**Kick-off: tracked firefighting water cannon robot**

Fire brigades at refineries, warehouses and tunnels need to put a large jet on a fire where a roof may fall or a tank may burst. The crew stays back and drives the machine by radio. We plan 120 a year.

**Water**
- 40 L/s with 8 bar at the monitor's inlet, thrown at least 50 m. Supply pressure can reach 12 bar.
- Two 80 mm quick couplings on G2 1/2 threads. If one hose bursts, the other must still feed the jet.
- The monitor's outlet carries the 2.5 inch NH thread.

**Aim**
- Elevation 30 to 60 degrees at full flow and 40 degrees to each side, at 8 degrees/s or faster.
- On level ground the jet must not tip the machine at any pressure up to 12 bar, and the aim must hold, even when power fails.

**Driving**
- 2.4 kN pull for the filled hoses, and 1.1 m/s on the level.
- A 30 degree slope with 100 kg of equipment on the deck, a 120 mm step, and 90 mm of ground clearance.
- 30 minutes of driving at full power.

**Size**
- Through an 850 mm doorway with the monitor straight ahead.
- At most 1.8 m long with couplings, 1.35 m high with antennas, and 360 kg.

**Surroundings and control**
- IP65. It stands in falling water, smoke and radiant heat, and must be able to protect itself from the heat while it attacks.
- The operator needs a picture for driving, one for aiming, and one that works in smoke.
- A stop button on the machine must halt all motion without relying on software.

Materials, processes and suppliers are open. Bring a layout with the load cases worked out, and say plainly where a target is missed or still needs a test.

---

## Recoil against weight

The recoil sizes the machine. Water at 8 bar leaves at √(2 × 800,000 / 1000) = 40 m/s, so 40 L/s pushes back with 1.6 kN. At 12 bar it is 2.4 kN.

I budget 300 kg; the piece-by-piece estimate is 324 kg. The centre of mass should lie about 0.31 m ahead of the last road wheels, so 300 kg resists tipping with 300 × 9.81 × 0.311 ≈ 915 N m. The tilt axis is 601 mm above the ground.

| Way to hold the recoil | At 12 bar | Result |
|---|---|---|
| Level jet, ballast | 2.4 kN × 0.601 m = 1,440 N m; needs about 470 kg | over 360 kg |
| Rear legs | would hold | must be set down before each attack and lifted to move |
| Lower stop on the elevation | 680 N m at the stop | chosen |

A raised jet also presses the machine down, 0.55 m ahead of the last wheels. The working range is 28 to 70 degrees, and the mechanical stop stands 0.9 degrees below it. It needs neither power nor software. With a range from 25 degrees, the recoil would turn 780 N m at the stop: 915 / 780 = 1.2, and about 1.1 once the springs let the hull pitch, which is too thin.

## Two drives in a 420 mm hull

The tracks are 150 mm wide at 614 mm centres, 764 mm overall. That leaves a hull 420 mm wide, 408 mm inside.

| Drive layout | Room | Result |
|---|---|---|
| Motors in line with the sprockets | two motors with brake and encoder, 2 × 240 = 480 mm | does not fit |
| Motors along the hull, right-angle reducers | two reducers, 2 × 118 = 236 mm | chosen |

The sprocket's 13 teeth at 60 mm pitch give a pitch radius of 124 mm.

- **Need, pull:** 2.4 kN × 0.124 / 2 = 149 N m a side, and about 10 more for rolling.
- **Need, slope:** 424 kg × 9.81 × sin 30° × 0.124 / 2 = 129 N m a side, plus rolling.
- **Given:** 6.4 N m × 30 × 0.92 = 177 N m, rated at 175, with 300 at peak.
- **Speed:** 3,000 rpm / 30 × 0.78 m = 1.3 m/s.

The reducer should not carry track tension. A 35 mm shaft therefore runs in two 6207 bearings in its own flanged housing. Spring-applied brakes hold the tracks when power fails. On the 30 degree slope each needs 129 / 30 = 4.3 N m at its motor; the model names no brake torque yet, so the order must.

## Keeping the track on rough ground

Rigid wheels would put the weight on one or two of them on rubble. I use four sprung arms a side between two 6 mm plates. The springs are 30 N/mm in the middle and 71 N/mm at the corners. The corners are stiffer and travel less, because they also tension the track. Both corner arms together free an estimated 25 mm of track, and it takes 37 mm to lift it over a tooth. Rubber buffers take the last 8 mm of strut travel.

The idler sits high, at 275 mm, so that a step meets a rising track. Wheels and rollers guide the track's horns with 2 mm of play.

## Water through two turning joints

Pan and tilt use the same swivel: a hollow spindle with a 63 mm bore in two ball bearings. At 12 bar the water pushes it out with π/4 × 70² × 1.2 = 4.6 kN, which the larger bearing takes: with up to 8 kN across it as well, it stays far below its static rating of 27 kN.

| Aim drive | Without power | Result |
|---|---|---|
| Spur gears and a brake | held by one more sealed unit on each axis | more to seal |
| One-start worm, 50:1 | lead angle 4.6 degrees, locks itself | chosen |

The jet's line crosses both axes, so recoil loads neither motor.

- **Pan:** on a 30 degree side slope, the monitor's estimated 28 kg at 0.2 m asks 28 × 9.81 × 0.2 × 0.5 = 27 N m. The drive gives 43 N m at 24 degrees/s.
- **Tilt:** half that mass at 0.3 m asks 41 N m. The drive gives 80 N m at 10 degrees/s.

Seal friction comes on top and must be measured.

The nozzle is a ring gap of 1,120 mm² between a seat and a baffle. A gap of 1,060 mm² would need the full 8 bar for 40 L/s, but the path to it costs some 0.8 bar, which would leave 40 × √(8/8.8) = 38 L/s. Hence 1,060 × √(8 / 7.2) = 1,120 mm². A sliding sleeve gathers the sheet to a jet or frees it as fog.

In the hull, the feed pipe floats between two O-ring sockets. It may lie 1 degree off, about 10 mm over its length, so deck and stern need not line up exactly. It lies in a gutter and a tunnel that drain through the stern. Each inlet has a check valve, so a burst hose does not empty the other.

## Pieces and processes at 120 a year

This volume pays for casting patterns, but not for dies.

| Pieces | Material | Process, and what it asks |
|---|---|---|
| Tub, hood, deck | stainless 304, 3 to 8 mm | laser, brake, TIG; open folds |
| Side plates | S355, 6 mm | laser, bores finished afterwards |
| Swing arms, idler sliders | S355 | milled |
| Wheel discs | 6061-T6 | turned, hard anodised; the front wheels' outer discs are still bare in the model and need it too |
| Drive housings, hubs | S355 | turned |
| Drive shafts | 42CrMo4 | turned, keyways milled |
| Sprockets | C45 | laser, hardened |
| Elbows, U-bend, manifold | A356 | sand cast; drafted flange backs, spot faces |
| Swivel housings | 6061-T6 | milled, hard anodised |
| Spindles; worms | 304; 420 | turned, ground |
| Nozzle | 6061-T6 | turned, hard anodised |
| Mast | S235 | sawn tube, laser-cut ends, welded |

Bought: tracks, motors, reducers, worm wheels, bearings, seals, check valves, couplings, battery, drivers, radio and cameras.

## Power, stop and cables

The battery holds 51.2 V × 60 Ah = 3.07 kWh and lies in the bow, against the recoil. A lockable isolator on the tail makes the equipment tray dead.

The stop button has two contacts. One drops the contactor, brakes and head turner. The other removes the track drivers' torque and the monitor motors' supply. The microcontroller can bridge neither.

Seven cables loop from the monitor to keyed plugs on the deck, with slack for the turning range. The two cables of the mast's head hang free inside the mast and twist.

## Building and opening it

1. Weld, leak-test and paint the hull; fit its panel units.
2. Lower the drive units through the deck hatch, then bolt on the bearing housings from outside.
3. Build each suspension carrier on the bench and bolt it on. Lay the track on with the idler back and the outer wheel discs off.
4. Fit the battery and the wired tray.
5. Plug in the deck while it hangs over the hatch, screw it down, and build the monitor on it.
6. Push in the feed pipe from behind, then fit manifold, check valves and inlets.

A service lid opens over the controller's plugs and the tray's fuses.

## Check against the brief

| Target | Verdict |
|---|---|
| 40 L/s, 8 bar at the monitor | not shown: at 40 L/s the path costs some 0.8 bar and the gap 8 × (1,060 / 1,120)² = 7.2, together 8, which leaves no room for error in the 0.8. The path's loss has to be worked out piece by piece before release, and measured at the first water test, where the baffle can still be set |
| 50 m throw | to be tested |
| 12 bar | to be tested by proof pressure |
| Couplings, outlet thread | met: two 80 mm couplings on G2 1/2, and 2.5 inch NH |
| One hose lost | met; the other hose's check valve then costs about 1 bar (14 m/s through 2,800 mm²) |
| 30 to 60 degrees, 40 each side | to each side met: 45. Elevation not sure: the range is 28 to 70, but as the hull pitches up an estimated 2 degrees at 8 bar, the lowest jet leaves at 28 + 2 = 30, with nothing to spare: to be measured at the first water test. If it pitches further, the corner springs must be stiffer, as a lower stop would cost tipping margin |
| 8 degrees/s | 10 and 24 rated; to be tested with the seals under pressure |
| No tipping at 12 bar | to be tested: 2.4 kN × (0.601 cos 27.1° − 0.55 sin 27.1°) = 680 N m at the stop, and 915 / 680 = 1.3 before the springs let the hull pitch and, in proportion, about 1.2 after |
| Aim holds without power | to be tested under the jet's vibration |
| 2.4 kN pull | drive suffices; the towing eyes, 220 mm up, take the pull, which tips with 2.4 kN × 0.22 m = 530 N m of the 915; grip to be tested, as 300 kg needs a friction of 0.82; wet concrete gives about 0.7, so **missed** there: will 2 kN do, or shall ballast fill the 360 kg? Either needs 0.68, so close to 0.7 that a pull on wet concrete must confirm it |
| 1.1 m/s | met: 1.3 |
| 30 degrees with 100 kg | drive suffices; grip to be tested |
| 120 mm step | to be tested |
| 90 mm clearance | met at rest, where clearance is measured: 105 empty, about 6 less with 100 kg. In proportion, 60 kg of ballast would take 4 more and leave 95, to be measured if it is added. On a full bump the bow dips for a moment to about 77, and may touch |
| 30 minutes | 3.07 kWh / 4.3 kW = 43, before losses in motors and drivers; to be tested |
| 850 mm doorway | met: 764 |
| 1.8 m long, 1.35 m high | met: about 1.6 and 1.2 |
| 360 kg | met by estimate: 324 |
| IP65 | to be tested |
| Heat protection | six nozzles make a 1 L/s mist; to be tested |
| Three pictures | nose and nozzle cameras met; the picture in smoke comes from a thermal camera on the mast. Its window is germanium, at a higher price, as glass blocks thermal radiation. Its view in smoke and through the machine's own mist is to be tested, as water dims thermal radiation too |
| Stop without software | met by the wiring: the two contacts reach every motor and brake without the microcontroller; the brakes' torque is still to be specified |

Trade-offs I accept, save for the open risk on slopes:

- The gap of 1,120 mm² should recover the flow but adds recoil: 49 L/s × 46.5 m/s = 2.3 kN at 12 bar, within the 2.4 above.
- Facing up a slope of about 5 degrees leaves some 780 N m against tipping, or 780 / 680 = 1.1 at 12 bar, and a steeper one uses up the margin. So the controller board carries a tilt sensor. From 5 degrees on, the controller keeps the jet above 48 degrees to the hull, where the recoil meets the ground 0.601 / tan 48° = 0.54 m back, ahead of the last wheels. On level ground the hull's own pitch, about 2 × 12 / 8 = 3 degrees at 12 bar, does not set this off. As that pitch ends when the jet rises, the limit holds until the tracks next move. It rests on software, and is to be tested on a slope. This risk stays open, as one failed sensor would lift the limit: either a second sensor is added before release, or the buyer agrees to use the jet on level ground only.
- There is no level jet, and the brief asks for none. At full flow it would tip the machine, so the sleeve that forms the lower stop is bonded to the swivel's cover and cannot be moved to another screw by hand.
- Panned fully to the side, the nozzle stands out past the tracks.
- The suspension has no dampers, and at 8 bar the rear arms just reach their buffers.
- The mast camera turns but does not tilt.
- Changing the battery is a workshop job.

The release waits for the buyer's answer on pull, the sum of the water path's losses, and the choice between a second tilt sensor and level ground only. The model below has no ballast: if the buyer wants it, its place and the springs under 360 kg have to be worked out.

design.py (build123d, millimetres) builds the pieces and their assembly, and ends with product, the parts list, where each made piece names the folder of its shop programs. Its other words: bodies: what moves as one, the first standing still; joins: how the copies of a body hold; joints: a tree, each at 0 in the pose drawn; stops: copies that meet at the end of a range; loops: pins that close a linkage; couples: gears, screws, belts and cables; rolls: how it runs on the floor; springs: their two ends; cables: drawn only; order: each copy with the way it comes from, and how far; show: about six seconds of the product at work; along: threaded on before the wire is fixed; carries: the load of its use; yearly: how many are made in a year; spec: the ratings, loads, sizes and flows of such a product; drives: what moves each axis; tools: tool points with their payload. Part 1 of 5:

FILE: design.py
"""Tracked firefighting robot with a 40 L/s water monitor. The nose points to -y, and +x is the robot's left."""

import functools
from collections import defaultdict
from math import acos, atan2, cos, degrees, dist, hypot, pi, radians, sin, sqrt, tan

from build123d import *


COARSE = {3: 0.5, 4: 0.7, 5: 0.8, 6: 1, 8: 1.25, 10: 1.5, 12: 1.75}
CLEAR = {3: 3.4, 4: 4.5, 5: 5.5, 6: 6.6, 8: 9, 10: 11, 12: 13.5}

TIGHT, FIRM = 0.02, 0.01  # interference of a bearing's seat: N7 in a housing, k6 ground on a shaft
SLIDING = 0.02  # clearance of a bearing's ring that is pushed on or in by hand

# Hull. Side profiles are (y, z).
HULL_W, RIM_Z, FLOOR_Z, HOOD_Z = 420, 319, 105, 434
SKIN, SKIN_R, SIDE_T, TRANSOM_T = 4, 5, 6, 8
NOSE_Y, STERN_Y = -571, 570  # the seams at stern and floor lie 76 from the sprocket's axis: their beads stay 5 clear of the drive housing's seat, and 8 of the reducer
BELLY = [(NOSE_Y, RIM_Z), (NOSE_Y, 256), (-488, 131), (-400, FLOOR_Z), (STERN_Y - 40, FLOOR_Z), (STERN_Y, FLOOR_Z + 40), (STERN_Y, RIM_Z)]
CHIN, BROW, CROWN, SHOULDER = (NOSE_Y + SKIN, RIM_Z), (-539, 399), (-400, HOOD_Z - SKIN), (225, HOOD_Z - SKIN)
TAIL_Z, TRANSOM_LEAN = 340, 12
BROW_W, CHEEK_Z, CHEEK_Y = 240, 342, -450
SPINE_W, SPINE_Y = 128, 205
NOSE_PORTS = {"lamp": [(-91, 47), (91, 47)], "camera": [(0, 39)], "range": [(40, 39)]}  # x, and height along the lamp face
PORT_THREAD = {"lamp": 30, "camera": 25, "range": 18}
TAIL_PORTS = {"whip": [(-175, 205), (175, 205)], "stop": [(120, 275)], "switch": [(140, 55)], "socket": [(120, 125)], "vent": [(175, 120)], "gland": [(100, 318)]}  # x, and distance down the tail
TAIL_THREAD = {"whip": 16, "stop": 22, "switch": 50, "socket": 30, "vent": 16, "gland": 12}
WHIP_TOP = 1200
HATCH_W, HATCH_L, HATCH_Y, COAMING_W, COAMING_T = 300, 470, -62, 22, 8
DECK_T, GASKET_T, GASKET_SET, SPACER_D = 8, 3, 2, 12  # closed-cell foam, squeezed down to the spacer washers round the screws
DECK_Z = HOOD_Z + COAMING_T + GASKET_SET + DECK_T
DECK_SCREWS = [(x * (HATCH_W + COAMING_W) / 2, HATCH_Y + y * (HATCH_L + COAMING_W - 24) / 2) for x in (-1, 1) for y in (-1, -0.5, 0, 0.5, 1)] \
    + [(x, HATCH_Y + y * (HATCH_L + COAMING_W) / 2) for x in (-55, 55) for y in (-1, 1)]
WINDOW_W, WINDOW_FRONT, WINDOW_BACK, LID_T = 260, -290, -203, 3  # service opening over the board's plugs and the fuses, which are dead with the main switch off
WINDOW_STEP = (18, -216)  # from this corner on, its back edge gives way to the deck's sockets
LID_SCREWS = [(x, y) for x in (-(WINDOW_W + COAMING_W) / 2, 0, (WINDOW_W + COAMING_W) / 2)
              for y in (WINDOW_FRONT - COAMING_W / 2, (WINDOW_STEP[1] if x > WINDOW_STEP[0] else WINDOW_BACK) + COAMING_W / 2)]
DECK_SOCKETS = [(x, y) for x in (80, 108, 136) for y in (-181, -153)] + [(52, -181)]
PLUG_TOP = 34
BULKHEAD_Y, BULKHEAD_TOP, DRIVE_RESTS = -345, 335, (260, 420)
EYES, EYE_BOSS = [(-180, 220), (180, 220)], (50, 36)  # x, z on the stern: the hull's sides take the pull, and a line passes under the couplings
# Inside the hull the waterway lies in a gutter under the deck. That empties into a tunnel, and the tunnel through a one-way scupper in the stern
GUTTER_W, GUTTER_T, GUTTER_Z, GUTTER_Y, GUTTER_FLANGE, GROMMET_D, GROMMET_Z = 136, 2, 328, (-142, 170), 22, 20, 422
TUNNEL_W, TUNNEL_Z, TUNNEL_Y, SCUPPER_Z, SCUPPER_THREAD = 168, 282, 150, 300, 25
DRAIN_PLUG, LEAK_SENSOR = (-10, 125), (0, 110)  # y, z in each side, and x, y on the floor

# Tracks. Wheel centres are (y, z).
TRACK_X, TRACK_W, TRACK_PITCH, BELT_T, CORD, LUG_H, HORN_H = 307, 150, 60, 16, 6, 12, 18
HORN_SPAN, RIM_SPAN = (12, 28), (30, 56)  # from the track's middle: every wheel and roller guides the horns with 2 of play
WHEEL_R, IDLER_R, ROLLER_R, SPROCKET_TEETH = 57, 78, 42, 13
WHEEL_Z = LUG_H + BELT_T + WHEEL_R
WHEELS = [(-450, WHEEL_Z), (-120, WHEEL_Z), (105, WHEEL_Z), (330, WHEEL_Z)]
IDLER, ROLLERS, SPROCKET = (-534, 275), [(-185, 344), (120, 356)], (490, 185)
SPROCKET_R = SPROCKET_TEETH * TRACK_PITCH / (2 * pi) - CORD
SPROCKET_T, TOOTH_H, SPROCKET_PCD = 15, 14, 86

# Suspension
PLATE_GAP, PLATE_T, PLATE_TOP, PLATE_FOOT = 44, 6, 317, 250
ROLLER_LOBE = ROLLER_R - HORN_H - 6  # the horns pass over it
ARM_L, ARM_W, ARM_WEB, ARM_EYE, ARM_HUBS = 177, 32, 16, (132, 20), (17, 26)
ARM_SLOPES, STRUT_LEANS = [-162, -43, -43, -43], [58, 94, 94, 94]  # degrees from +y toward +z
SEAT_Z, GUIDE_FLANGE, SPRING_BORE, SPRING_SEAT = 30, 4, 26, 40
# The arms stand at ride height, where the springs carry the weight and 300 N of track tension: 450 N at 30 N/mm in the middle, 780 N at 71 N/mm at the corners.
# From there a strut opens by its droop until the nut meets the guide, and shuts by its bump, of which the buffer takes the last part.
# The wheels drop 10 to 16 and rise 22 to 31; both corner arms together free 25 of track, and it takes 37 to lift it over a tooth.
STRUTS = {"middle": {"spring": "Spring", "rod": "Spring rod", "length": 160, "wire": 5.5, "coils": 10, "free": 131, "droop": 13, "bump": 24},
          "corner": {"spring": "Corner spring", "rod": "Corner rod", "length": 140, "wire": 6.5, "coils": 7.5, "free": 107, "droop": 8, "bump": 17}}
BUFFER_BORE, BUFFER_D, BUFFER_L, BUFFER_GIVE = 15, 22, 25, 8  # squeezed so far it adds 1.8 kN, and a shoulder inside it keeps it from being crushed
STATIONS = ["corner", "middle", "middle", "corner"]
STANDOFFS = [(-378, 262), (-80, 290), (30, 290), (245, 290), (-290, 195)]
STANDOFF_L = TRACK_X - PLATE_GAP / 2 - PLATE_T - HULL_W / 2
STANDOFF_FOOT, STANDOFF_RECESS = (50, 8), (20, 1.5)  # recess for an O-ring 16 x 2
SLIDER_RISE, SLIDER_H, SLIDER_L, SLIDER_BOLTS, JACK_Y, JACK_L = 23, 28, 199, (95, 185), -270, 100
SLIDER_TRAVEL = (-20, 50)  # forward to take up 1% of stretch, and back to lift the horns over the sprocket's teeth
JACK_NOTCH = (17, 55, 22)  # for the spanner: from and to behind the jack's nut, and depth under its axis
TRUNNION_D, TRUNNION_FLAT, JOURNAL_D, FORK_PIN = 28, 10, 12, 10
WHEEL_BEARING, ROLLER_BEARING, DRIVE_BEARING = (20, 42, 12), (12, 24, 6), (35, 72, 17)  # 6004, F6901, 6207
ROLLER_FLANGE, LOCK_WASHER_T, BONDED_SEAL_T = (26.5, 1.5), 2, 1
CLIP_42 = (44.5, 1.85)  # DIN 472 groove
HUB_W, HUB_SHOULDER, AXLE_COLLAR = PLATE_GAP, 37, (25, 12)  # the collar sets the two bearings apart
BEARING_END = AXLE_COLLAR[1] / 2 + WHEEL_BEARING[2]
DISC_FLOOR, CAP_T, IDLER_HOLES = 28, 5, (6, 47, 16)  # count, radius, diameter
WHEEL_CAP_D, WHEEL_CAP_PCD, RIM_BORE, RIM_STEP = 60, 46, 94, 2

# Track drive, measured outward from the hull side
DRIVE_PCD, DRIVE_SPIGOT, DRIVE_FLANGE, DRIVE_RATIO = 110, 85, 12, 30
DRIVE_SEATS, HUB_Z, HUB_L, HUB_CAP_T = (-2, 45), 80, 50, 10
HUB_FLANGE = TRACK_X - HULL_W / 2 - SPROCKET_T / 2 - HUB_Z
DRIVE_KEYS = [(-56, 30, 8, 7, 56, 4), (105, 35, 10, 8, 45, 5)]  # middle, shaft, width, height, length, depth: DIN 6885
DRIVE_FLANGE_D, DRIVE_GROOVE = 136, (122, 128.4, 1.9)  # the O-ring lies outside the screws
MOTOR_AT, MOTOR_SQUARE, MOTOR_HOLES, MOTOR_L = (-95, 0, -66), 110, 92, 170

# Waterway
FLANGE_HALF, FLANGE_T, TAPPED_T, EAR_R, SPOT_D = 46, 12, 13, 10, 15
BOLT_PCD, EARED_D = 120, 140
EARS = [(x * BOLT_PCD / 2 * cos(radians(60)), y * BOLT_PCD / 2 * sin(radians(60))) for x, y in ((1, 1), (-1, 1), (-1, -1), (1, -1))]
TURNED_EARS = [(y, x) for x, y in EARS]
STERN_EARS = [(26, 45), (-26, 45), (-26, -45), (26, -45)]
BORE, FACE_GROOVE = 64, (68.4, 77.6, 2.7)  # groove for an O-ring 70 x 3.5
ELBOW_C, ELBOW_D, LOOP_R, LOOP_D, LOOP_BORE = 64, 76, 69, 88, 74
BOSS_X, BOSS_D, BOSS_Z = -80, 34, 50
G_HALF, G_INLET, NH_OUTLET = (20.96, 1.814), (75.18, 2.309), (77.9, 3.387)  # ISO 228 G1/2 and G2 1/2; NFPA 1963 2.5 inch NH
PIPE_D, PIPE_WALL, PIPE_FLANGE_T, SPIGOT_L, SOCKET_L, SOCKET_FLOOR = 76.1, 3, 38, 50, 45, 12  # DN65
# The pipe floats between two sockets on crowned ends. It may lie 1 degree off, which takes up 10 across and PIPE_FLOAT along at each end.
SOCKET_D, REAR_SOCKET_L, REAR_MOUTH, REAR_LEAD_IN, PIPE_FLOAT, SPIGOT_RING = 76, 27, (79, 9), 1.2, 2.5, 3.5
WYE_ANGLE, WYE_FORK, WYE_BRANCH, WYE_D, WYE_BORE, WYE_FLANGE_T, WYE_LEDGE = 32, 30, 118, 72, 58, 14, 38
PIPE_FLANGE, FEED_HOLE, FEED_GROOVE = (100, 114, 16), 83, (85.4, 91.8, 1.9)
DRAIN_X, TRANSMITTER_L, R_EIGHTH = 32, 40, (9.73, 0.907)  # ISO 7 R1/8
INLET_FLANGE, INLET_PCD, INLET_T, INLET_NECK, INLET_L, INLET_BORE = 120, 105, 8, 19, 43, 62
# Each check valve lies in a bell of the manifold and pilots the inlet body, which clamps it while the flanges are still INLET_GAP apart.
# Its seat leaves 2800 mm2 beside the post: at 40 L/s that costs 0.3 bar on two hoses and 1 bar on one.
CHECK_D, CHECK_L, CHECK_BORE, CHECK_SEAT, CHECK_POST, CHECK_GROOVE = 80, 46, 72, 65, 8, (76, 39, 3.3)  # DN65 dual-plate cartridge
BELL_D, BELL_L, BELL_TAPER, BELL_POCKET, INLET_GAP = 92, 34, 12, 32, 0.1
INLET_POCKET = CHECK_L - BELL_POCKET - INLET_GAP

# Swivel, the same for pan and tilt, measured from its fixed face
SWIVEL_D, SWIVEL_H, COVER_T, SWIVEL_L, SPINDLE_FLANGE = 144, 60, 7, 77, 9
WORM_BOX = (-68, 50, 91)  # motor end, blind end, back
# At 12 bar the upper bearing takes 4.6 kN of thrust and 8 kN across (C0 27 kN), and the lower one 5.6 kN across (C0 13 kN).
LOWER_BEARING, UPPER_BEARING, WORM_BEARING = (75, 95, 10), (75, 115, 13), (12, 32, 10)  # 6815, 16015, 7201
# Shims between the gearmotor's pilot and the near bearing set the worm's pair: the gap is gauged, and filled with 0.6 to 1.4 in steps of 0.05, to leave 0.01 to 0.06 of end float.
GEARHEAD_PILOT, WORM_SHIMS = 6, (22, 32, 1)  # DIN 988
SWIVEL_SEATS, WORM_SEATS, CAVITY_D = (14, 49), (WORM_BOX[0] + GEARHEAD_PILOT + WORM_SHIMS[2], 30), 110
NOSE_D, NECK_D, ROTARY_SEAL = 70, 84, (81, 4, 4.2)  # the seal's groove: diameter, start, width
WEEP_ROOM, WEEP_D, WEEP_ANGLES = (90, 10.5, 13.7), 4, (-60, -120)  # diameter, floor, top: what passes the seal runs out here, ahead of the bearings
SWIVEL_GROOVE, SWIVEL_TAP = (75.4, 81.8, 1.9), (14.5, 16.5)  # for an O-ring 76 x 2.5; depth of the M8 threads and of their holes
MODULE, WHEEL_TEETH, WORM_D, WORM_THREAD, BACKLASH, TIP_RELIEF, FACE_W, GEAR_OUTSIDE = 2, 50, 25, 40, 0.35, 0.3, 16, 106
GEAR_D, WORM_LEAD = MODULE * WHEEL_TEETH, pi * MODULE  # a lead angle of 4.6 degrees locks itself
WORM_Y, WORM_Z = (GEAR_D + WORM_D) / 2, 34
COVER_PCD, COVER_SINK, COVER_ANGLES = 130, 11.2, (-43, -15, 0, 40, 140, 165, 185, 220)
LIMIT_D, LIMIT_H, OVERRUN = 9, 5, 0.9  # sleeves under cover screws, which the spindle's flange meets so many degrees outside the working range
GEARHEAD, GEARHEAD_L, GEARHEAD_HOLES, GEARMOTOR_L = 54, 55, 42, 170
# The magnet lies radially in a tooth that never meets the worm, and its south pole faces the switch across SWITCH_GAP (160 mT).
# It comes there at one end of the travel, so home lies always the same way.
MAGNET_D, MAGNET_L, MAGNET_FACE, MAGNET_ANGLE, SWITCH_GAP = 6, 8, GEAR_D / 2 + MODULE, 6 * 360 / WHEEL_TEETH - 90, 3
SWITCH_L = SWIVEL_D / 2 - MAGNET_FACE - SWITCH_GAP
BOLT_RECESS = (14, 1.5)  # for an O-ring 10 x 2 round each screw that passes the base flange
BASE_D, BASE_T, BASE_PCD, BASE_GROOVE = 190, 8, 170, (149.4, 155.8, 1.9)
DECK_HOLE, BASE_PILOT = 144, 7
PAN_Y, ELEVATION = -84, 30
# The lower stop keeps the recoil from tipping the machine: a jet from 25 degrees would leave too thin a margin at 12 bar.
AIM_RANGE, AIM_LIMITS = (28, 70), (-43, 185)  # elevations, and the cover screws that carry their stops
LOOP_Z, TILT_Y = DECK_Z + BASE_T + SWIVEL_L + ELBOW_C, PAN_Y - 2 * LOOP_R
PIPE_Z = DECK_Z - BASE_PILOT - ELBOW_C

# Nozzle, measured along the jet from the tilt axis
BARREL_AT, BODY_AT, SLEEVE_AT, SEAT_AT, MOUTH_AT = 78, 212, 327, 426, 464
THREAD_L, WASHER_D, WASHER_T, WASHER_SET, SPIDER_T, SPIDER_D = 24, 78, 3, 2.5, 12, 72
SPIDER_BORE, SPIDER_HUB, SPOKE_W = 62, 22, (8, 5)  # the spokes stand on edge to the flow, and taper from the axis to the wall
BARREL_THREAD, BARREL_D = (80, 2), 94
BARREL_LOCK, SPANNER_HOLE = BARREL_AT + 14, (6, 5)  # a set screw keeps the barrel tight on its washer; holes for a pin spanner
# The body seals on the barrel's spigot at any turn of its thread: it is screwed home, turned back until the camera hangs plumb, and locked by the ring.
BODY_THREAD_L, BODY_SOCKET_L, LOCK_RING = 18, 40, (100, 10)
FOG_TEETH, FOG_NOTCH = 24, (8, 5)
COLLAR_D, COLLAR_END, COLLAR_FLAT, GUIDE_D, SLEEVE_D, SLEEVE_FLAT = 124, 296, 52, 104, 136, 65
NOZZLE_RINGS, BAFFLE_END, STEM_L, SLEEVE_RANGE = (351, 401), SEAT_AT + 12, 200, [-24, 1]
SLEEVE_GLAND = 3.1  # the sleeve's O-rings slide, and are squeezed only 11%
# The gap between the seat (45 degrees) and the baffle (75) narrows to 1120 mm2 at its lip, which passes 40 L/s at the 7.2 bar that are left there of 8.
# The sheet leaves at 60 degrees: the sleeve's bore gathers it to a jet, or, drawn back, lets it by as a fog of 120 degrees.
SEAT_D, BAFFLE_LIFT, BAFFLE_ANGLE = 84, 4.45, 75
COLLAR_SCREWS = [(x, z) for x in (-27, 27) for z in (248, 284)]
ROD_Y, LUG_AT, LUG_SIZE, LUG_SCREWS = 82, 338, (38, 28, 15), (-13, 13)
CAMERA_Y, CAMERA_W, CAMERA_AT, CAMERA_FACE, BRACKET_T = -121, 76, 226, 316, 3
CAMERA_SCREWS, BRACKET_FOOT = [(15, 248), (15, 278)], CAMERA_Y + 6  # above the camera's axis, and along the jet

# Mast
MAST_Y, MAST_W, MAST_WALL, MAST_TOP, FOOT_T, MAST_CAP_T = 102, 120, 3, 1072, 8, 6
MAST_SCREWS = [(x, y) for x in (-74, 74) for y in (-45, 45)]
TURNER_D, TURNER_PCD, TURNER_H = 66, 82, 5
HEAD_W, HEAD_WALL, HEAD_FRONT, HEAD_L, HEAD_END_T, HEAD_CAMERA = 100, 4, -64, 160, 5, (0, 9)
HEAD_HOLES = [(0, 20.5), (18, 4.2)]  # x and diameter, for the turner's stub and its dowel
HEAD_GASKET_T, HEAD_GASKET_SET = 2, 1.6
HEAD_POSTS = [(x * 39.5, y * 39.5) for x in (-1, 1) for y in (-1, 1)]  # 1.5 clear of the tube's walls
HEAD_VENT, HEAD_VENT_AT, VENT_HOLES, VENT_D = (14, 40, 1.5), 46, (-12, 0, 12), 6
CLAMP_Y, CLAMP_Z, CLAMP_SCREWS = MAST_Y + 38, 893, (-20, 20)
LIGHTS, LIGHT_D = 6, 7  # round the lens of the nozzle's camera

# Battery and electrics
BATTERY, BATTERY_Y, BATTERY_Z, BATTERY_PLAY = (280, 400, 165), -282, 142, 1.5  # it lies in the bow, against the recoil
BATTERY_FRONT, BATTERY_BACK, TERMINALS, TERMINAL_Z = BATTERY_Y - BATTERY[1] / 2, BATTERY_Y + BATTERY[1] / 2, (90, 12, 26), 115
PLUS_X, TERMINAL_TAP, FUSE_BODY, FUSE_TAB = 32, 14, (28, 24, 30), (28, 20, 4)  # the fuse's tab is bolted to the plus terminal
MAIN_SWITCH_L, MAIN_SWITCH_STUDS = 55, {"in": 13, "out": -13}
RAIL_X, RAIL_T, RAIL_END, CRADLE_T, TRAY_W, TRAY_FRONT = 85, 15, 146, 8, 298, -296
POST_YS, POST_STUD, PAD_YS = (-30, 133), 20, (BATTERY_BACK - 20, TRAY_FRONT + 20)
POSTS = [(side * RAIL_X, y) for side in (-1, 1) for y in POST_YS]
PAD_T, PAD_SET, TRAY_T = 6, 4, 6
TRAY_Z = BATTERY_Z + BATTERY[2] + PAD_SET
POST_L = TRAY_Z - BATTERY_Z - CRADLE_T
BOARD, BOARD_AT, BOARD_LIFT = (160, 100, 1.6), (-60, -245), 12
BOARD_HOLES = [(x, y) for x in (-75, 0, 75) for y in (-45, 45)]
UNITS = {  # body width, length, height, and where it stands on the tray
    "Track driver": ((76, 130, 48), [(-111, 55), (111, 55)]), "Converter": ((74, 74, 32), [(-111, -95)]), "Radio": ((70, 84, 26), [(111, -90)]),
    "Contactor": ((44, 44, 58), [(122, -225)]), "Precharge relay": ((30, 44, 26), [(77, -225)]), "Fuse holder": ((26, 60, 24), [(40, -245)])}
UNIT_EAR, SOCKET_H = 7, 5
PHASES = {"u": -16, "v": 0, "w": 16}
SOCKETS = {
    "Track driver": {"plus": (-24, -56), "minus": (0, -56), "bus": (24, -56), **{name: (x - 8, 56) for name, x in PHASES.items()}, "encoder": (26, 56)},
    "Converter": {"plus": (0, 28), "minus": (-24, 28), "out": (-14, -28)},
    "Radio": {"bus": (-24, -33), "nose": (0, -33), "aim": (24, -33), "right whip": (-24, 33), "head": (0, 33), "left whip": (24, 33)},
    "Contactor": {"in": (-10, -11), "right": (-10, 11), "left": (10, 11), "coil": (10, -11)},
    "Precharge relay": {"in": (0, -14), "out": (0, 0), "coil": (0, 14)},
    "Fuse holder": {"in": (0, -22), "out": (0, 4), "branch": (0, 22)}}
PLUGS = {name: (x, y) for y, row in ((39, {"supply": -62, "brakes": -45, "drivers": -30, "radio": -14, "head": 13, "stop": 28, "coil": 44, "precharge": 61}),
                                     (-39, {"lamps": -63, "range": -49, "pan": -33, "tilt": -13, "sleeve": 15, "valve": 36, "homes": 56}),
                                     (8, {"pressure": 71}), (-8, {"leak": 71})) for name, x in row.items()}
MAST_HOLE = (26, MAST_Y)


# ---------------------------------------------------------------- sketches

def polar(origin, length, angle):
    return origin[0] + length * cos(radians(angle)), origin[1] + length * sin(radians(angle))


def bearing_to(a, b):
    return degrees(atan2(b[1] - a[1], b[0] - a[0]))


def between(a, b, axis, value):
    """The point of the line a-b that has this value on the axis."""
    share = (value - a[axis]) / (b[axis] - a[axis])
    return tuple(p + share * (q - p) for p, q in zip(a, b))


def circle_of(diameter, count, start=0):
    return [polar((0, 0), diameter / 2, start + 360 * k / count) for k in range(count)]


def outline(corners):
    """A face through corners (x, y) or (x, y, radius)."""
    marks = []
    for k, corner in enumerate(corners):
        here = Vector(corner[:2])
        back, ahead = ((Vector(corners[(k + step) % len(corners)][:2]) - here).normalized() for step in (-1, 1))
        if len(corner) < 3 or not corner[2]:
            marks.append([here])
            continue
        half = radians(back.get_angle(ahead)) / 2
        run, rise = corner[2] / tan(half), corner[2] / sin(half) - corner[2]
        marks.append([here + back * run, here + (back + ahead).normalized() * rise, here + ahead * run])
    edges = []
    for this, following in zip(marks, marks[1:] + marks[:1]):
        if len(this) == 3:
            edges.append(Edge.make_three_point_arc(*this))
        if (this[-1] - following[0]).length > 1e-6:
            edges.append(Edge.make_line(this[-1], following[0]))
    face = Face(Wire(edges))
    return face if face.normal_at().Z > 0 else -face


def symmetric(half):
    return outline(half + [(-x, *rest) for x, *rest in half[::-1]])


def beside(line, gap):
    """An open line of points, moved to its left by gap."""
    ways = [bearing_to(a, b) for a, b in zip(line, line[1:])]
    turns = [0, *((b - a + 180) % 360 - 180 for a, b in zip(ways, ways[1:])), 0]
    return [polar(point, gap / cos(radians(turn / 2)), way + turn / 2 + 90) for point, way, turn in zip(line, ways[:1] + ways, turns)]


def bent(line, radius):
    return [line[0], *((*point, radius) for point in line[1:-1]), line[-1]]


def sheet_section(inside, outside, radius, thickness):
    return outline(bent(inside, radius) + bent(outside, radius + thickness)[::-1])


def chamfered(profile):
    """A turned profile of (diameter, z) or (diameter, z, chamfer) as plain (radius, z) points."""
    points, out = [(p[0] / 2, p[1]) for p in profile], []
    for k, point in enumerate(points):
        ends = (points[k - 1], points[(k + 1) % len(points)])
        out += [polar(point, profile[k][2], bearing_to(point, end)) for end in ends] if len(profile[k]) > 2 else [point]
    return out


def half_section(profile):
    return Plane.XZ * outline(chamfered(profile))


def groove(diameter, root, start, width):
    return [(diameter, start), (root, start), (root, start + width), (diameter, start + width)]


def ring(inner, outer, start, end, chamfer=None):
    edge = (chamfer,) if chamfer else ()
    return [(inner, start), (outer, start, *edge), (outer, end, *edge), (inner, end)]


def eared(ears):
    """The oblong flange of the waterway: round the bore, with four ears."""
    x, y = ears[0][0] + EAR_R, ears[0][1] + EAR_R
    return outline([(FLANGE_HALF, 0, 150), (x - 1, y, EAR_R), (0, y + 2, 150), (1 - x, y, EAR_R), (-FLANGE_HALF, 0, 150), (1 - x, -y, EAR_R), (0, -y - 2, 150), (x - 1, -y, EAR_R)])


def tapped(size, depth):
    """A blind thread with its tap drill, at the current locations."""
    CounterBoreHole((size - COARSE[size]) / 2, size / 2, depth, depth + 3 * COARSE[size])


def facing(origin, z_dir, x_dir=None):
    return Location(Plane(origin, x_dir, z_dir) if x_dir is not None else Plane(origin, z_dir=z_dir))


def revolved(profile):
    with BuildPart() as piece:
        revolve(half_section(profile), Axis.Z)
    return piece.part


# ---------------------------------------------------------------- derived places

TUB = beside(BELLY, SKIN)
TRANSOM_FOOT = polar(TUB[-1], SKIN * tan(radians(TRANSOM_LEAN)), 90 - TRANSOM_LEAN)
TRANSOM = Plane((0, *TRANSOM_FOOT), (-1, 0, 0), (0, *polar((0, 0), 1, -TRANSOM_LEAN)))


def transom_y(z):
    return TRANSOM_FOOT[0] + (z - TRANSOM_FOOT[1]) * tan(radians(TRANSOM_LEAN))


def transom_height(z):
    return (z - TRANSOM_FOOT[1]) / cos(radians(TRANSOM_LEAN))


HOOD = [CHIN, BROW, CROWN, SHOULDER, (transom_y(TAIL_Z) - 0.3, TAIL_Z)]
CHEEK = [(BROW_W / 2, *BROW), (HULL_W / 2 - SKIN, *between(BROW, CROWN, 0, CHEEK_Y)), (HULL_W / 2 - SKIN, *between(CHIN, BROW, 1, CHEEK_Z))]
FEED_HEIGHT = transom_height(PIPE_Z + TRANSOM_T * sin(radians(TRANSOM_LEAN)))
SCUPPER = facing((0, STERN_Y, SCUPPER_Z), (0, 1, 0), (1, 0, 0))
PIPE_START = PAN_Y + ELBOW_C + SOCKET_FLOOR + PIPE_FLOAT + SPIGOT_L
PIPE_END = TRANSOM.from_local_coords((0, FEED_HEIGHT, TRANSOM_T)).Y + REAR_SOCKET_L - PIPE_FLOAT - SPIGOT_L


def facet(start, end):
    """The inner face of the hood between two points of its profile, with z outward."""
    return Plane((0, *start), (1, 0, 0), (0, *polar((0, 0), 1, bearing_to(start, end) + 90)))


LAMP_FACE, NOSE_TOP, TAIL = facet(CHIN, BROW), facet(BROW, CROWN), facet(*HOOD[3:])
PIVOTS = [polar(wheel, -ARM_L, slope) for wheel, slope in zip(WHEELS, ARM_SLOPES)]
STRUT_EYES = [polar(polar(pivot, ARM_EYE[0], slope), ARM_EYE[1], slope + (90 if slope > -90 else -90)) for pivot, slope in zip(PIVOTS, ARM_SLOPES)]
TRUNNIONS = [polar(eye, STRUTS[station]["length"], lean) for eye, station, lean in zip(STRUT_EYES, STATIONS, STRUT_LEANS)]
JACK = (JACK_Y, IDLER[1] + SLIDER_RISE)


def arm_travel(pivot, eye, trunnion, travel):
    """Degrees through which an arm and its trunnion swing while the strut shuts by travel."""
    def corner(a, b, opposite):
        return degrees(acos((a * a + b * b - opposite * opposite) / (2 * a * b)))

    arm, plate, strut = dist(pivot, eye), dist(pivot, trunnion), dist(eye, trunnion)
    return round(corner(arm, plate, strut) - corner(arm, plate, strut - travel), 2), round(corner(strut - travel, plate, arm) - corner(strut, plate, arm), 2)


def track_wraps():
    """Centre, radius, and the angles at which the track comes and leaves, for each wheel that bends it."""
    wheels = [(SPROCKET, SPROCKET_R), (ROLLERS[1], ROLLER_R), (ROLLERS[0], ROLLER_R), (IDLER, IDLER_R), (WHEELS[0], WHEEL_R), (WHEELS[-1], WHEEL_R)]
    normals = [bearing_to(a, b) - degrees(acos((r - q) / dist(a, b))) for (a, r), (b, q) in zip(wheels, wheels[1:] + wheels[:1])]
    return [(centre, radius, normals[k - 1], normals[k - 1] + (normals[k] - normals[k - 1]) % 360) for k, (centre, radius) in enumerate(wheels)]


def track_runs():
    """Length, and the place and outward angle at a share of it, for each bend and span of the track."""
    wraps, runs = track_wraps(), []
    for (centre, radius, start, end), following in zip(wraps, wraps[1:] + wraps[:1]):
        runs.append((radians(end - start) * (radius + CORD), lambda t, c=centre, r=radius, a=start, b=end: (polar(c, r, a + t * (b - a)), a + t * (b - a))))
        leave = polar(centre, radius, end)
        span = dist(leave, polar(following[0], following[1], end))
        runs.append((span, lambda t, p=leave, s=span, a=end: (polar(p, t * s, a + 90), a)))
    return runs


TRACK_L = sum(length for length, _ in track_runs())
TRACK_LINKS = round(TRACK_L / TRACK_PITCH)


def on_track(links):
    """The place on the track's inner face, so many links on from the sprocket's rearmost tooth, with x outward."""
    left = (links * TRACK_L / TRACK_LINKS + radians(-track_wraps()[0][2] % 360) * (SPROCKET_R + CORD)) % TRACK_L
    for length, place in track_runs():
        if left <= length:
            point, angle = place(left / length)
            return Location(point, angle)
        left -= length


# ---------------------------------------------------------------- hull

def make_belly_plate():
    with BuildPart() as piece:
        extrude(Plane.YZ * sheet_section(TUB, BELLY, SKIN_R, SKIN), HULL_W / 2, both=True)
        with Locations(SCUPPER):
            Hole((SCUPPER_THREAD + 0.5) / 2, SKIN)
    return piece.part


def make_hull_side():
    with BuildPart() as piece:
        with BuildSketch():
            add(outline(bent(TUB, SKIN_R)))
            with Locations(*STANDOFFS):
                Circle(CLEAR[12] / 2, mode=Mode.SUBTRACT)
            with Locations(DRAIN_PLUG):
                Circle(12 / 2, mode=Mode.SUBTRACT)
            with Locations(SPROCKET):
                Circle((DRIVE_SPIGOT + 0.3) / 2, mode=Mode.SUBTRACT)
                with PolarLocations(DRIVE_PCD / 2, 6):
                    Circle(CLEAR[8] / 2, mode=Mode.SUBTRACT)
        extrude(amount=SIDE_T)
    return piece.part


def make_bulkhead():  # a portal that holds the battery's front
    side, jamb, foot, lintel = HULL_W / 2 - SIDE_T, BATTERY[0] / 2 + BATTERY_PLAY, FLOOR_Z + SKIN, BATTERY_Z + BATTERY[2] + BATTERY_PLAY
    with BuildPart() as piece:
        extrude(symmetric([(jamb, lintel, 2), (jamb, foot), (side - 12, foot), (side, foot + 12), (side, BULKHEAD_TOP, 8)]), SKIN)
    return piece.part


def make_drive_rest():  # it carries the drive units while their screws go in
    side, foot, top = HULL_W / 2 - SIDE_T, FLOOR_Z + SKIN, SPROCKET[1] - MOTOR_SQUARE / 2 - 0.5
    with BuildPart() as piece:
        extrude(symmetric([(side - 9, foot), (side, foot + 9), (side, top)]), SKIN)
    return piece.part


RAIL_TAPS, RAIL_TAP = [facing((y, BATTERY_Z, 0), (0, 1, 0)) for y in POST_YS], POST_STUD - CRADLE_T + 3


def rail_outline():
    foot, stop = FLOOR_Z + SKIN, BATTERY_Z + 50
    arches = [corner for y in (-350, -200, 0) for corner in ((y, foot), (y + 8, foot + 14, 6), (y + 100, foot + 14, 6), (y + 108, foot))]
    return outline([between(*TUB[1:3], 1, stop), (*TUB[2], SKIN_R), (*TUB[3], SKIN_R), *arches, (RAIL_END, foot), (RAIL_END, BATTERY_Z, 3), (BATTERY_FRONT, BATTERY_Z), (BATTERY_FRONT, stop, 5)])


def make_battery_rail():
    with BuildPart() as piece:
        extrude(rail_outline(), RAIL_T / 2, both=True)
        with Locations(*RAIL_TAPS):
            tapped(8, RAIL_TAP)
    return piece.part


def make_battery_cradle():  # it is pushed up to the battery's back, and the tray's posts clamp it
    jaw, notch = BATTERY[0] / 2 + BATTERY_PLAY, TERMINALS[0] / 2 + 10
    with BuildPart() as piece:
        with BuildSketch():
            add(symmetric([(notch, BATTERY_BACK + 16, 4), (notch, BATTERY_BACK, 4), (jaw, BATTERY_BACK, 6), (jaw, BATTERY_BACK - 16), (jaw + 3, BATTERY_BACK - 24, 1), (TRAY_W / 2, BATTERY_BACK - 24, 1),
                           (TRAY_W / 2, BATTERY_BACK + 16, 8), (RAIL_X + 13, POST_YS[0], 20), (RAIL_X + 13, RAIL_END, 6), (RAIL_X - 13, RAIL_END, 6), (RAIL_X - 13, BATTERY_BACK + 36, 15)]))
            with Locations(*POSTS):
                SlotCenterToCenter(5, CLEAR[8], rotation=90, mode=Mode.SUBTRACT)
        extrude(amount=CRADLE_T)
    return piece.part


def trough(width, floor, top):
    return [(width / 2, top), (width / 2, floor), (-width / 2, floor), (-width / 2, top)]


GUTTER_TOP, GUTTER_EDGE = DECK_Z - DECK_T, GUTTER_W / 2 + GUTTER_T + GUTTER_FLANGE
GUTTER = [(GUTTER_EDGE, GUTTER_TOP), *trough(GUTTER_W, GUTTER_Z, GUTTER_TOP), (-GUTTER_EDGE, GUTTER_TOP)]
TUNNEL = trough(TUNNEL_W, TUNNEL_Z, SHOULDER[1])
GUTTER_SCREWS = [(side * (GUTTER_EDGE - 9), y) for side in (-1, 1) for y in (PAN_Y, MAST_Y + 20)]
GROMMET = facing((GUTTER_W / 2 + GUTTER_T, MAST_Y, GROMMET_Z), (1, 0, 0), (0, 1, 0))


def make_gutter():
    radii = [0, 2 * GUTTER_T, GUTTER_T, GUTTER_T, 2 * GUTTER_T, 0]
    wet, dry = [(*point, r) for point, r in zip(GUTTER, radii)], [(*point, r and 3 * GUTTER_T - r) for point, r in zip(beside(GUTTER, GUTTER_T), radii)]
    with BuildPart() as piece:
        extrude(Plane.XZ.offset(-GUTTER_Y[0]) * outline(wet + dry[::-1]), GUTTER_Y[1] - GUTTER_Y[0], dir=(0, 1, 0))
        with Locations(*((x, y, GUTTER_TOP) for x, y in GUTTER_SCREWS)):
            Hole(CLEAR[4] / 2, GUTTER_T)
        with Locations(GROMMET):
            Hole(GROMMET_D / 2, GUTTER_T)
    return piece.part


def make_pipe_tunnel():
    side = outline([(TUNNEL_Y, TUNNEL_Z - GUTTER_T), (TUB[-1][0], TUNNEL_Z - GUTTER_T), TUB[-1], HOOD[-1], (*SHOULDER, SKIN_R), (TUNNEL_Y, SHOULDER[1], 5)])
    with BuildPart() as piece:
        extrude(Plane.XZ.offset(-TUNNEL_Y) * sheet_section(TUNNEL, beside(TUNNEL, GUTTER_T), GUTTER_T, GUTTER_T), STERN_Y, dir=(0, 1, 0))
        extrude(Plane.YZ * side, TUNNEL_W, both=True, mode=Mode.INTERSECT)
    return piece.part


def trough_end(width, floor, top):
    with BuildPart() as piece:
        extrude(symmetric([(width / 2 + GUTTER_T, floor - GUTTER_T, 2 * GUTTER_T), (width / 2 + GUTTER_T, top, 1)]), GUTTER_T)
    return piece.part


def make_gutter_end():
    return trough_end(GUTTER_W, GUTTER_Z, GUTTER_TOP)


def make_tunnel_end():
    return trough_end(TUNNEL_W, TUNNEL_Z, GUTTER_Z - GUTTER_T - 2)


def make_hood():
    half_bend = radians(bearing_to(CHIN, BROW) - bearing_to(BROW, CROWN)) / 2
    inset, edge, face = SKIN_R * tan(half_bend), HULL_W / 2, dist(CHIN, BROW)
    spread = (edge - BROW_W / 2) / (edge - SKIN - BROW_W / 2)
    low, back = face - spread * dist(BROW, CHEEK[2][1:]), spread * dist(BROW, CHEEK[1][1:])
    centre = tuple(NOSE_TOP.from_local_coords((0, inset, -SKIN_R)))[1:]
    bend = outline([centre, *(polar(centre, 20, bearing_to(a, b) + 90) for a, b in ((CHIN, BROW), (BROW, CROWN)))])
    with BuildPart() as piece:
        extrude(Plane.YZ * sheet_section(HOOD, beside(HOOD, SKIN), SKIN_R, SKIN), edge, both=True)
        for side in (-1, 1):  # the corners that the cheeks close
            with BuildSketch(LAMP_FACE.offset(-SKIN_R)):
                add(outline([between((side * BROW_W / 2, face), (side * edge, low), 1, face - inset), (side * edge, low), (side * edge, face - inset)]))
            with BuildSketch(NOSE_TOP.offset(-SKIN_R)):
                add(outline([between((side * BROW_W / 2, 0), (side * edge, back), 1, inset), (side * edge, back), (side * edge, inset)]))
            extrude(amount=20, mode=Mode.SUBTRACT)
            extrude(Plane.YZ.offset(side * BROW_W / 2) * bend, edge, dir=(side, 0, 0), mode=Mode.SUBTRACT)
        for plane, ports, threads in ((LAMP_FACE, NOSE_PORTS, PORT_THREAD), (TAIL, TAIL_PORTS, TAIL_THREAD)):
            with BuildSketch(plane):
                for kind, places in ports.items():
                    with Locations(*places):
                        Circle((threads[kind] + 0.5) / 2)
            extrude(amount=SKIN, mode=Mode.SUBTRACT)
        with BuildSketch(Plane.XY.offset(HOOD_Z)):
            with Locations((0, HATCH_Y)):
                RectangleRounded(HATCH_W, HATCH_L, 10)
            with Locations((0, SPINE_Y)):
                Rectangle(SPINE_W + 0.4, STERN_Y, align=(Align.CENTER, Align.MIN))
        extrude(amount=RIM_Z - HOOD_Z, mode=Mode.SUBTRACT)
    return piece.part


def make_hood_side():
    with BuildPart() as piece:
        extrude(outline([CHIN, CHEEK[2][1:], CHEEK[1][1:], (*CROWN, SKIN_R), (*SHOULDER, SKIN_R), HOOD[-1], (TUB[-1][0] - 0.3, RIM_Z)]), SKIN)
    return piece.part


def cheek_plane(side):
    """The inner face of a cheek, from the brow along its upper edge. On the right it is turned over."""
    tip, back, low = (Vector(side * x, y, z) for x, y, z in CHEEK)
    return Plane(tip, back - tip, (low - tip).cross(back - tip))


def make_cheek():
    tip, back, low = (tuple(cheek_plane(1).to_local_coords(Vector(corner)))[:2] for corner in CHEEK)
    with BuildPart() as piece:
        extrude(outline([(*tip, 2), back, low]), SKIN)
    return piece.part


def make_spine():
    half, foot = SPINE_W / 2, TAIL_Z - 2
    outside = [(half, foot), (half, HOOD_Z), (-half, HOOD_Z), (-half, foot)]
    end = transom_y(HOOD_Z - SKIN - SKIN_R)
    with BuildPart() as piece:
        extrude(Plane.XZ.offset(-SPINE_Y) * sheet_section(beside(outside, SKIN), outside, SKIN_R, SKIN), end - SPINE_Y, dir=(0, 1, 0))
        extrude(Plane.YZ * outline([(transom_y(foot), foot), (end, foot), (end, HOOD_Z - SKIN - SKIN_R)]), half, both=True, mode=Mode.SUBTRACT)
    return piece.part


def make_transom():
    shoulder, top, half = transom_height(TAIL_Z + SKIN) + 2, transom_height(HOOD_Z) + 6, SPINE_W / 2 + 4
    with BuildPart() as piece:
        with BuildSketch():
            add(outline([(-HULL_W / 2, 0), (HULL_W / 2, 0), (HULL_W / 2, shoulder, 2), (half, shoulder, 4), (half, top, 12),
                         (-half, top, 12), (-half, shoulder, 4), (-HULL_W / 2, shoulder, 2)]))
            with Locations((0, FEED_HEIGHT)):
                Circle(FEED_HOLE / 2, mode=Mode.SUBTRACT)
                with Locations(*STERN_EARS):
                    Circle(8 / 2, mode=Mode.SUBTRACT)
        extrude(amount=TRANSOM_T)
        with Locations((0, FEED_HEIGHT, TRANSOM_T)):
            face_groove(FEED_GROOVE)
    return piece.part


EYE_BOSS_PROFILE, EYE_BOSS_TAP = ring(0, EYE_BOSS[0], 0, EYE_BOSS[1], 1), (0, 12, 24)


def make_eye_boss():
    return tapped_shaft(EYE_BOSS_PROFILE, EYE_BOSS_TAP)


def hatch_frame(hole, thickness):
    with BuildPart() as piece:
        with BuildSketch():
            with Locations((0, HATCH_Y)):
                RectangleRounded(HATCH_W + 2 * COAMING_W, HATCH_L + 2 * COAMING_W, 16)
                RectangleRounded(HATCH_W, HATCH_L, 10, mode=Mode.SUBTRACT)
            with Locations(*DECK_SCREWS):
                Circle(hole / 2, mode=Mode.SUBTRACT)
        extrude(amount=thickness)
    return piece.part


def make_coaming():
    return hatch_frame(6, COAMING_T)


def make_deck_gasket():
    return hatch_frame(SPACER_D + 0.2, GASKET_T)


BASE_SCREWS = circle_of(BASE_PCD, 8, 22.5)
DECK_TAPS = {4: GUTTER_SCREWS, 6: [(x, PAN_Y + y) for x, y in BASE_SCREWS] + LID_SCREWS, 8: [(x, MAST_Y + y) for x, y in MAST_SCREWS]}


def window_outline(margin=0, radius=15):
    side, front, back = WINDOW_W / 2 + margin, WINDOW_FRONT - margin, WINDOW_BACK + margin
    x, y = (size + margin for size in WINDOW_STEP)
    return outline([(-side, front, radius), (side, front, radius), (side, y, radius), (x, y, 6), (x, back, 6), (-side, back, 6)])


def make_deck_plate():
    with BuildPart() as piece:
        with BuildSketch():
            with Locations((0, HATCH_Y)):
                RectangleRounded(HATCH_W + 2 * COAMING_W, HATCH_L + 2 * COAMING_W, 16)
            add(window_outline(), mode=Mode.SUBTRACT)
            for places, diameter in ((DECK_SCREWS, CLEAR[6]), *((places, size) for size, places in DECK_TAPS.items()), (DECK_SOCKETS, 12), ([(0, PAN_Y)], DECK_HOLE), ([MAST_HOLE], 20)):
                with Locations(*places):
                    Circle(diameter / 2, mode=Mode.SUBTRACT)
        extrude(amount=DECK_T)
    return piece.part


def lid_plate(hole, thickness, opening=False):
    with BuildPart() as piece:
        with BuildSketch():
            add(window_outline(COAMING_W, 10))
            if opening:
                add(window_outline(), mode=Mode.SUBTRACT)
            with Locations(*LID_SCREWS):
                Circle(hole / 2, mode=Mode.SUBTRACT)
            with Locations(*((x, y - 5) for x, y in DECK_SCREWS if y < WINDOW_FRONT and abs(x) < WINDOW_W / 2)):  # room for the deck's front screws
                SlotCenterToCenter(10, 14, rotation=90, mode=Mode.SUBTRACT)
        extrude(amount=thickness)
    return piece.part


def make_service_lid():
    return lid_plate(CLEAR[6], LID_T)


def make_lid_gasket():
    return lid_plate(SPACER_D + 0.2, GASKET_T, opening=True)


# ---------------------------------------------------------------- running gear

ROLLER_SEAT = ROLLER_BEARING[1] - TIGHT


def make_side_plate():
    top = [corner for y, z in ROLLERS[::-1] for corner in ((y + 33, PLATE_TOP, 10), (y + 17, z + ROLLER_LOBE, 16), (y - 17, z + ROLLER_LOBE, 16), (y - 33, PLATE_TOP, 10))]
    start, end, depth = JACK_NOTCH
    notch = [(JACK_Y + end, PLATE_TOP, 20), (JACK_Y + end, JACK[1] - depth, 10), (JACK_Y + start, JACK[1] - depth, 10), (JACK_Y + start, PLATE_TOP, 8)]
    lobes = [corner for y, z in PIVOTS[2:] for corner in ((y - 52, PLATE_FOOT, 14), (y - 18, z - 24, 18), (y + 18, z - 24, 18), (y + 52, PLATE_FOOT, 14))]
    forward, back = SLIDER_TRAVEL
    front, second, nose, tail = PIVOTS[0], PIVOTS[1], IDLER[0] + SLIDER_BOLTS[0] + forward - 14, TRUNNIONS[-1][0] + 34
    with BuildPart() as piece:
        with BuildSketch():
            add(outline([(nose, PLATE_TOP, 8), (nose, JACK[1] - 4, 8), (nose + 10, IDLER[1] + 8, 20), (nose + 14, 262, 8), (-398, 240, 20), (front[0] - 18, front[1] - 24, 18), (front[0] + 24, front[1] - 24, 18),
                         (second[0] + 24, second[1] - 10, 20), (second[0] + 72, PLATE_FOOT, 14), *lobes, (tail, PLATE_FOOT, 20), (tail, PLATE_TOP, 30), *top[:-1], *notch]))
            for places, diameter in ((PIVOTS + STANDOFFS, 10.5), (TRUNNIONS + [JACK], JOURNAL_D), (ROLLERS, ROLLER_SEAT)):
                with Locations(*places):
                    Circle(diameter / 2, mode=Mode.SUBTRACT)
            with Locations(*((IDLER[0] + bolt + (forward + back) / 2, JACK[1]) for bolt in SLIDER_BOLTS)):
                SlotCenterToCenter(back - forward, 10.5, mode=Mode.SUBTRACT)
        extrude(amount=PLATE_T / 2, both=True)
    return piece.part


STANDOFF = [(0, STANDOFF_RECESS[1]), STANDOFF_RECESS, (STANDOFF_RECESS[0], 0), (STANDOFF_FOOT[0], 0, 0.5), STANDOFF_FOOT, (35, STANDOFF_FOOT[1] + 5), (35, STANDOFF_L, 0.5), (0, STANDOFF_L)]
SLEEVE = ring(10.2, 15.95, -PLATE_GAP / 2, PLATE_GAP / 2, 0.5)
ARM_BUSH = [(16.05, -15, 0.3), (20.04, -15, 0.5), (20.04, 0), (28, 0), (28, 5.8, 0.3), (16.05, 5.8, 0.5)]  # the bore closes by 0.04 when it is pressed in
AXLE_END, AXLE_D, DISC_BORE = BEARING_END + DISC_FLOOR - 0.5, WHEEL_BEARING[0] + FIRM, WHEEL_BEARING[0] + 0.07
AXLE_HALF = [(AXLE_COLLAR[0], AXLE_COLLAR[1] / 2), (AXLE_D, AXLE_COLLAR[1] / 2), (AXLE_D, AXLE_END, 1), (0, AXLE_END)]
WHEEL_AXLE = [(d, -z, *edge) for d, z, *edge in AXLE_HALF[::-1]] + AXLE_HALF
HUB_CAP = [(10.5, 0), (48, 0, 0.5), (48, HUB_CAP_T, 2), (10.5, HUB_CAP_T)]  # it spans the sprocket hub's bore
WHEEL_CAP, WHEEL_CAP_SCREWS = [(10.5, 0), (WHEEL_CAP_D, 0, 0.5), (WHEEL_CAP_D, CAP_T, 1.5), (10.5, CAP_T)], circle_of(WHEEL_CAP_PCD, 4, 45)
RIM_IN, RIM_OUT = (span - BEARING_END for span in RIM_SPAN)
DISC_BOSS = [(DISC_BORE, 0, 0.5), (25, 0), (25, 2.3), (HUB_SHOULDER - 1, 2.3), (HUB_SHOULDER - 1, RIM_IN)]  # it runs in the hub's mouth and shields the bearing's seal

ROAD_WHEEL = [*DISC_BOSS, (2 * WHEEL_R, RIM_IN, 2), (2 * WHEEL_R, RIM_OUT, 3), (RIM_BORE, RIM_OUT), (RIM_BORE - 2 * RIM_STEP, RIM_OUT - RIM_STEP),
              (70, RIM_OUT - RIM_STEP), (WHEEL_CAP_D + 2, DISC_FLOOR), (DISC_BORE, DISC_FLOOR)]
IDLER_WHEEL = [*DISC_BOSS, (2 * IDLER_R, RIM_IN, 2), (2 * IDLER_R, RIM_OUT, 3), (132, RIM_OUT), (120, DISC_FLOOR), (DISC_BORE, DISC_FLOOR)]
TOP_ROLLER = [(12.05, -ROLLER_FLANGE[1], 0.3), (15.4, -ROLLER_FLANGE[1]), (15.4, 2), (2 * ROLLER_R, 2, 2), (2 * ROLLER_R, 28, 2), (46, 28), (40, 20), (12.05, 20)]
ROLLER_END, ROLLER_SHOULDER = PLATE_GAP / 2 + PLATE_T + 19.8, PLATE_GAP / 2 - ROLLER_FLANGE[1]
ROLLER_AXLE = [(0, -ROLLER_END), (12, -ROLLER_END, 0.5), (12, -ROLLER_SHOULDER), (15, -ROLLER_SHOULDER), (15, ROLLER_SHOULDER), (12, ROLLER_SHOULDER), (12, ROLLER_END, 0.5), (0, ROLLER_END)]
FORK_TOP, FORK_SLOT, FORK_HOLE, SPRING_PILOT = SEAT_Z + 10, 20, FORK_PIN - 0.03, SPRING_BORE - 1
SPRING_FORK = [(0, -11), (32, -11, 3), (32, SEAT_Z - 8), (SPRING_SEAT, SEAT_Z - 4), (SPRING_SEAT, SEAT_Z), (SPRING_PILOT, SEAT_Z), (SPRING_PILOT, FORK_TOP, 1), (0, FORK_TOP)]
GUIDE_FOOT, GUIDE_SEAT, GUIDE_TOP = -TRUNNION_FLAT - 10, -TRUNNION_FLAT - GUIDE_FLANGE, 16
SPRING_GUIDE = [(12.05, GUIDE_FOOT, 0.5), (SPRING_PILOT, GUIDE_FOOT, 1), (SPRING_PILOT, GUIDE_SEAT), (SPRING_SEAT, GUIDE_SEAT), (SPRING_SEAT, -TRUNNION_FLAT, 0.5),
                (18.04, -TRUNNION_FLAT), (18.04, GUIDE_TOP, 0.5), (12.05, GUIDE_TOP)]
ROD_FOOT, ROD_COLLAR, ROD_NECK, ROD_TIP, ROD_THREAD = FORK_TOP - 17, BUFFER_D - 0.5, BUFFER_BORE + 0.4, 17, 20  # the buffer is stretched over the neck
TRUNNION_END, TRUNNION_SHOULDER = PLATE_GAP / 2 + PLATE_T, PLATE_GAP / 2 - 0.2
TRUNNION = [(0, -TRUNNION_END), (JOURNAL_D - 0.1, -TRUNNION_END, 0.5), (JOURNAL_D - 0.1, -TRUNNION_SHOULDER), (TRUNNION_D, -TRUNNION_SHOULDER, 0.5),
            (TRUNNION_D, TRUNNION_SHOULDER, 0.5), (JOURNAL_D - 0.1, TRUNNION_SHOULDER), (JOURNAL_D - 0.1, TRUNNION_END, 0.5), (0, TRUNNION_END)]


def tapped_shaft(profile, *ends):
    """A turned piece with a blind thread (z, size, depth) in each end."""
    middle = sum(point[1] for point in profile) / len(profile)
    with BuildPart() as piece:
        revolve(half_section(profile), Axis.Z)
        for z, size, depth in ends:
            with Locations(facing((0, 0, z), (0, 0, z - middle))):
                tapped(size, depth)
    return piece.part


STANDOFF_TAPS, AXLE_TAPS, ROLLER_TAPS = [(0, 12, 22), (STANDOFF_L, 10, 27)], [(-AXLE_END, 10, 20), (AXLE_END, 10, 20)], [(-ROLLER_END, 6, 16), (ROLLER_END, 6, 16)]


def make_standoff():
    return tapped_shaft(STANDOFF, *STANDOFF_TAPS)


def make_sleeve():
    return revolved(SLEEVE)


def make_arm_bush():
    return revolved(ARM_BUSH)


def make_wheel_axle():
    return tapped_shaft(WHEEL_AXLE, *AXLE_TAPS)


def make_hub_cap():
    return revolved(HUB_CAP)


def with_cap_screws(profile, hole):
    with BuildPart() as piece:
        revolve(half_section(profile), Axis.Z)
        with Locations(*WHEEL_CAP_SCREWS):
            Hole(hole / 2)
    return piece.part


def make_wheel_cap():
    return with_cap_screws(WHEEL_CAP, CLEAR[5])


def make_road_wheel():
    return with_cap_screws(ROAD_WHEEL, 5)


def make_idler_wheel():
    count, radius, diameter = IDLER_HOLES
    with BuildPart() as piece:
        add(with_cap_screws(IDLER_WHEEL, 5))
        with PolarLocations(radius, count):
            Hole(diameter / 2)
    return piece.part


def make_top_roller():
    return revolved(TOP_ROLLER)


def make_roller_axle():
    return tapped_shaft(ROLLER_AXLE, *ROLLER_TAPS)


def bearing_seat():
    """The room for an axle's two bearings between a shoulder and a circlip."""
    outer, half = WHEEL_BEARING[1], HUB_W / 2
    return revolved([(0, -half), (HUB_SHOULDER, -half), (HUB_SHOULDER, -BEARING_END), (outer, -BEARING_END), *groove(outer, CLIP_42[0], BEARING_END, CLIP_42[1]),
                     (outer, half - 0.5), (outer + 1, half), (0, half)])


def arm_outline():
    (pivot, hub), (x, y) = ARM_HUBS, ARM_EYE
    with BuildSketch() as sketch:
        add(outline([(0, -14), (ARM_L, -14), (ARM_L, hub), (x - 7, y + 12, 11), (x - 24, 14, 20), (0, 14)]))
        Circle(pivot)
        with Locations((ARM_L, 0)):
            Circle(hub)
        fillet(sketch.vertices().filter_by(lambda v: abs(abs(v.Y) - 14) < 1e-6 and (0 < v.X < pivot or ARM_L - hub < v.X < ARM_L)), 10)
    return sketch.sketch


def make_swing_arm():
    with BuildPart() as piece:
        extrude(arm_outline(), ARM_WEB / 2, both=True)
        Cylinder(ARM_HUBS[0], ARM_W)
        with Locations((ARM_L, 0)):
            Cylinder(ARM_HUBS[1], HUB_W)
            add(bearing_seat(), mode=Mode.SUBTRACT)
        Hole(20 / 2)
        with Locations(ARM_EYE):
            Hole(FORK_PIN / 2 + 0.1)
    return piece.part


def slider_outline():
    hub, low, high = ARM_HUBS[1] + 1, SLIDER_RISE - SLIDER_H / 2, SLIDER_RISE + SLIDER_H / 2
    return outline([(-hub, -hub, hub), (hub - 16, -hub, 24), (90, low, 30), (SLIDER_L, low, 3), (SLIDER_L, high, 3), (70, high, 60), (-hub, hub, hub - 1)])


def make_idler_slider():
    with BuildPart() as piece:
        extrude(slider_outline(), PLATE_GAP / 2, both=True)
        add(bearing_seat(), mode=Mode.SUBTRACT)
        with Locations(*((x, SLIDER_RISE) for x in SLIDER_BOLTS)):
            Hole(10.5 / 2)
    return piece.part


def make_spring_fork():
    with BuildPart() as piece:
        revolve(half_section(SPRING_FORK), Axis.Z)
        with Locations((0, 0, FORK_SLOT)):
            Box(ARM_WEB + 0.4, SPRING_SEAT, SPRING_SEAT, align=(Align.CENTER, Align.CENTER, Align.MAX), mode=Mode.SUBTRACT)
        Hole(12 / 2)
        with Locations(Plane.YZ):
            Hole(FORK_HOLE / 2)
    return piece.part


def spring_length(station):
    return STRUTS[station]["length"] + GUIDE_SEAT - SEAT_Z


def rod_marks(station):
    """How far the buffer's seat, the shoulder inside the buffer, the nut and the rod's end lie from the strut's eye."""
    strut = STRUTS[station]
    shoulder, nut = strut["length"] + GUIDE_FOOT - strut["bump"], strut["length"] + GUIDE_TOP + strut["droop"]
    return shoulder + BUFFER_GIVE - BUFFER_L, shoulder, nut, nut + ROD_TIP


def rod_profile(station):
    seat, shoulder, _, end = rod_marks(station)
    return [(0, ROD_FOOT), (12, ROD_FOOT, 1), *groove(12, 9.4, FORK_TOP - 3, 3)[:3], (ROD_COLLAR, FORK_TOP, 0.5), (ROD_COLLAR, seat, 0.5),
            (ROD_NECK, seat), (ROD_NECK, shoulder, 0.3), (11.94, shoulder), (11.94, end, 1), (0, end)]


def make_spring_rod(station):
    return revolved(rod_profile(station))


def make_spring_guide():
    return revolved(SPRING_GUIDE)


def cross_pin(hole):
    """A pin between the side plates, with a flat on -x and a hole across."""
    with BuildPart() as piece:
        revolve(half_section(TRUNNION), Axis.Z)
        with Locations((-TRUNNION_FLAT, 0)):
            Box(10, TRUNNION_D, PLATE_GAP, align=(Align.MAX, Align.CENTER, Align.CENTER), mode=Mode.SUBTRACT)
        with Locations(Plane.YZ):
            Hole(hole / 2)
    return piece.part


def make_trunnion():
    return cross_pin(18)


def make_jack_nut():
    return cross_pin(10)


def make_spring(station):
    return revolved(ring(SPRING_BORE, SPRING_BORE + 2 * STRUTS[station]["wire"], 0, spring_length(station)))
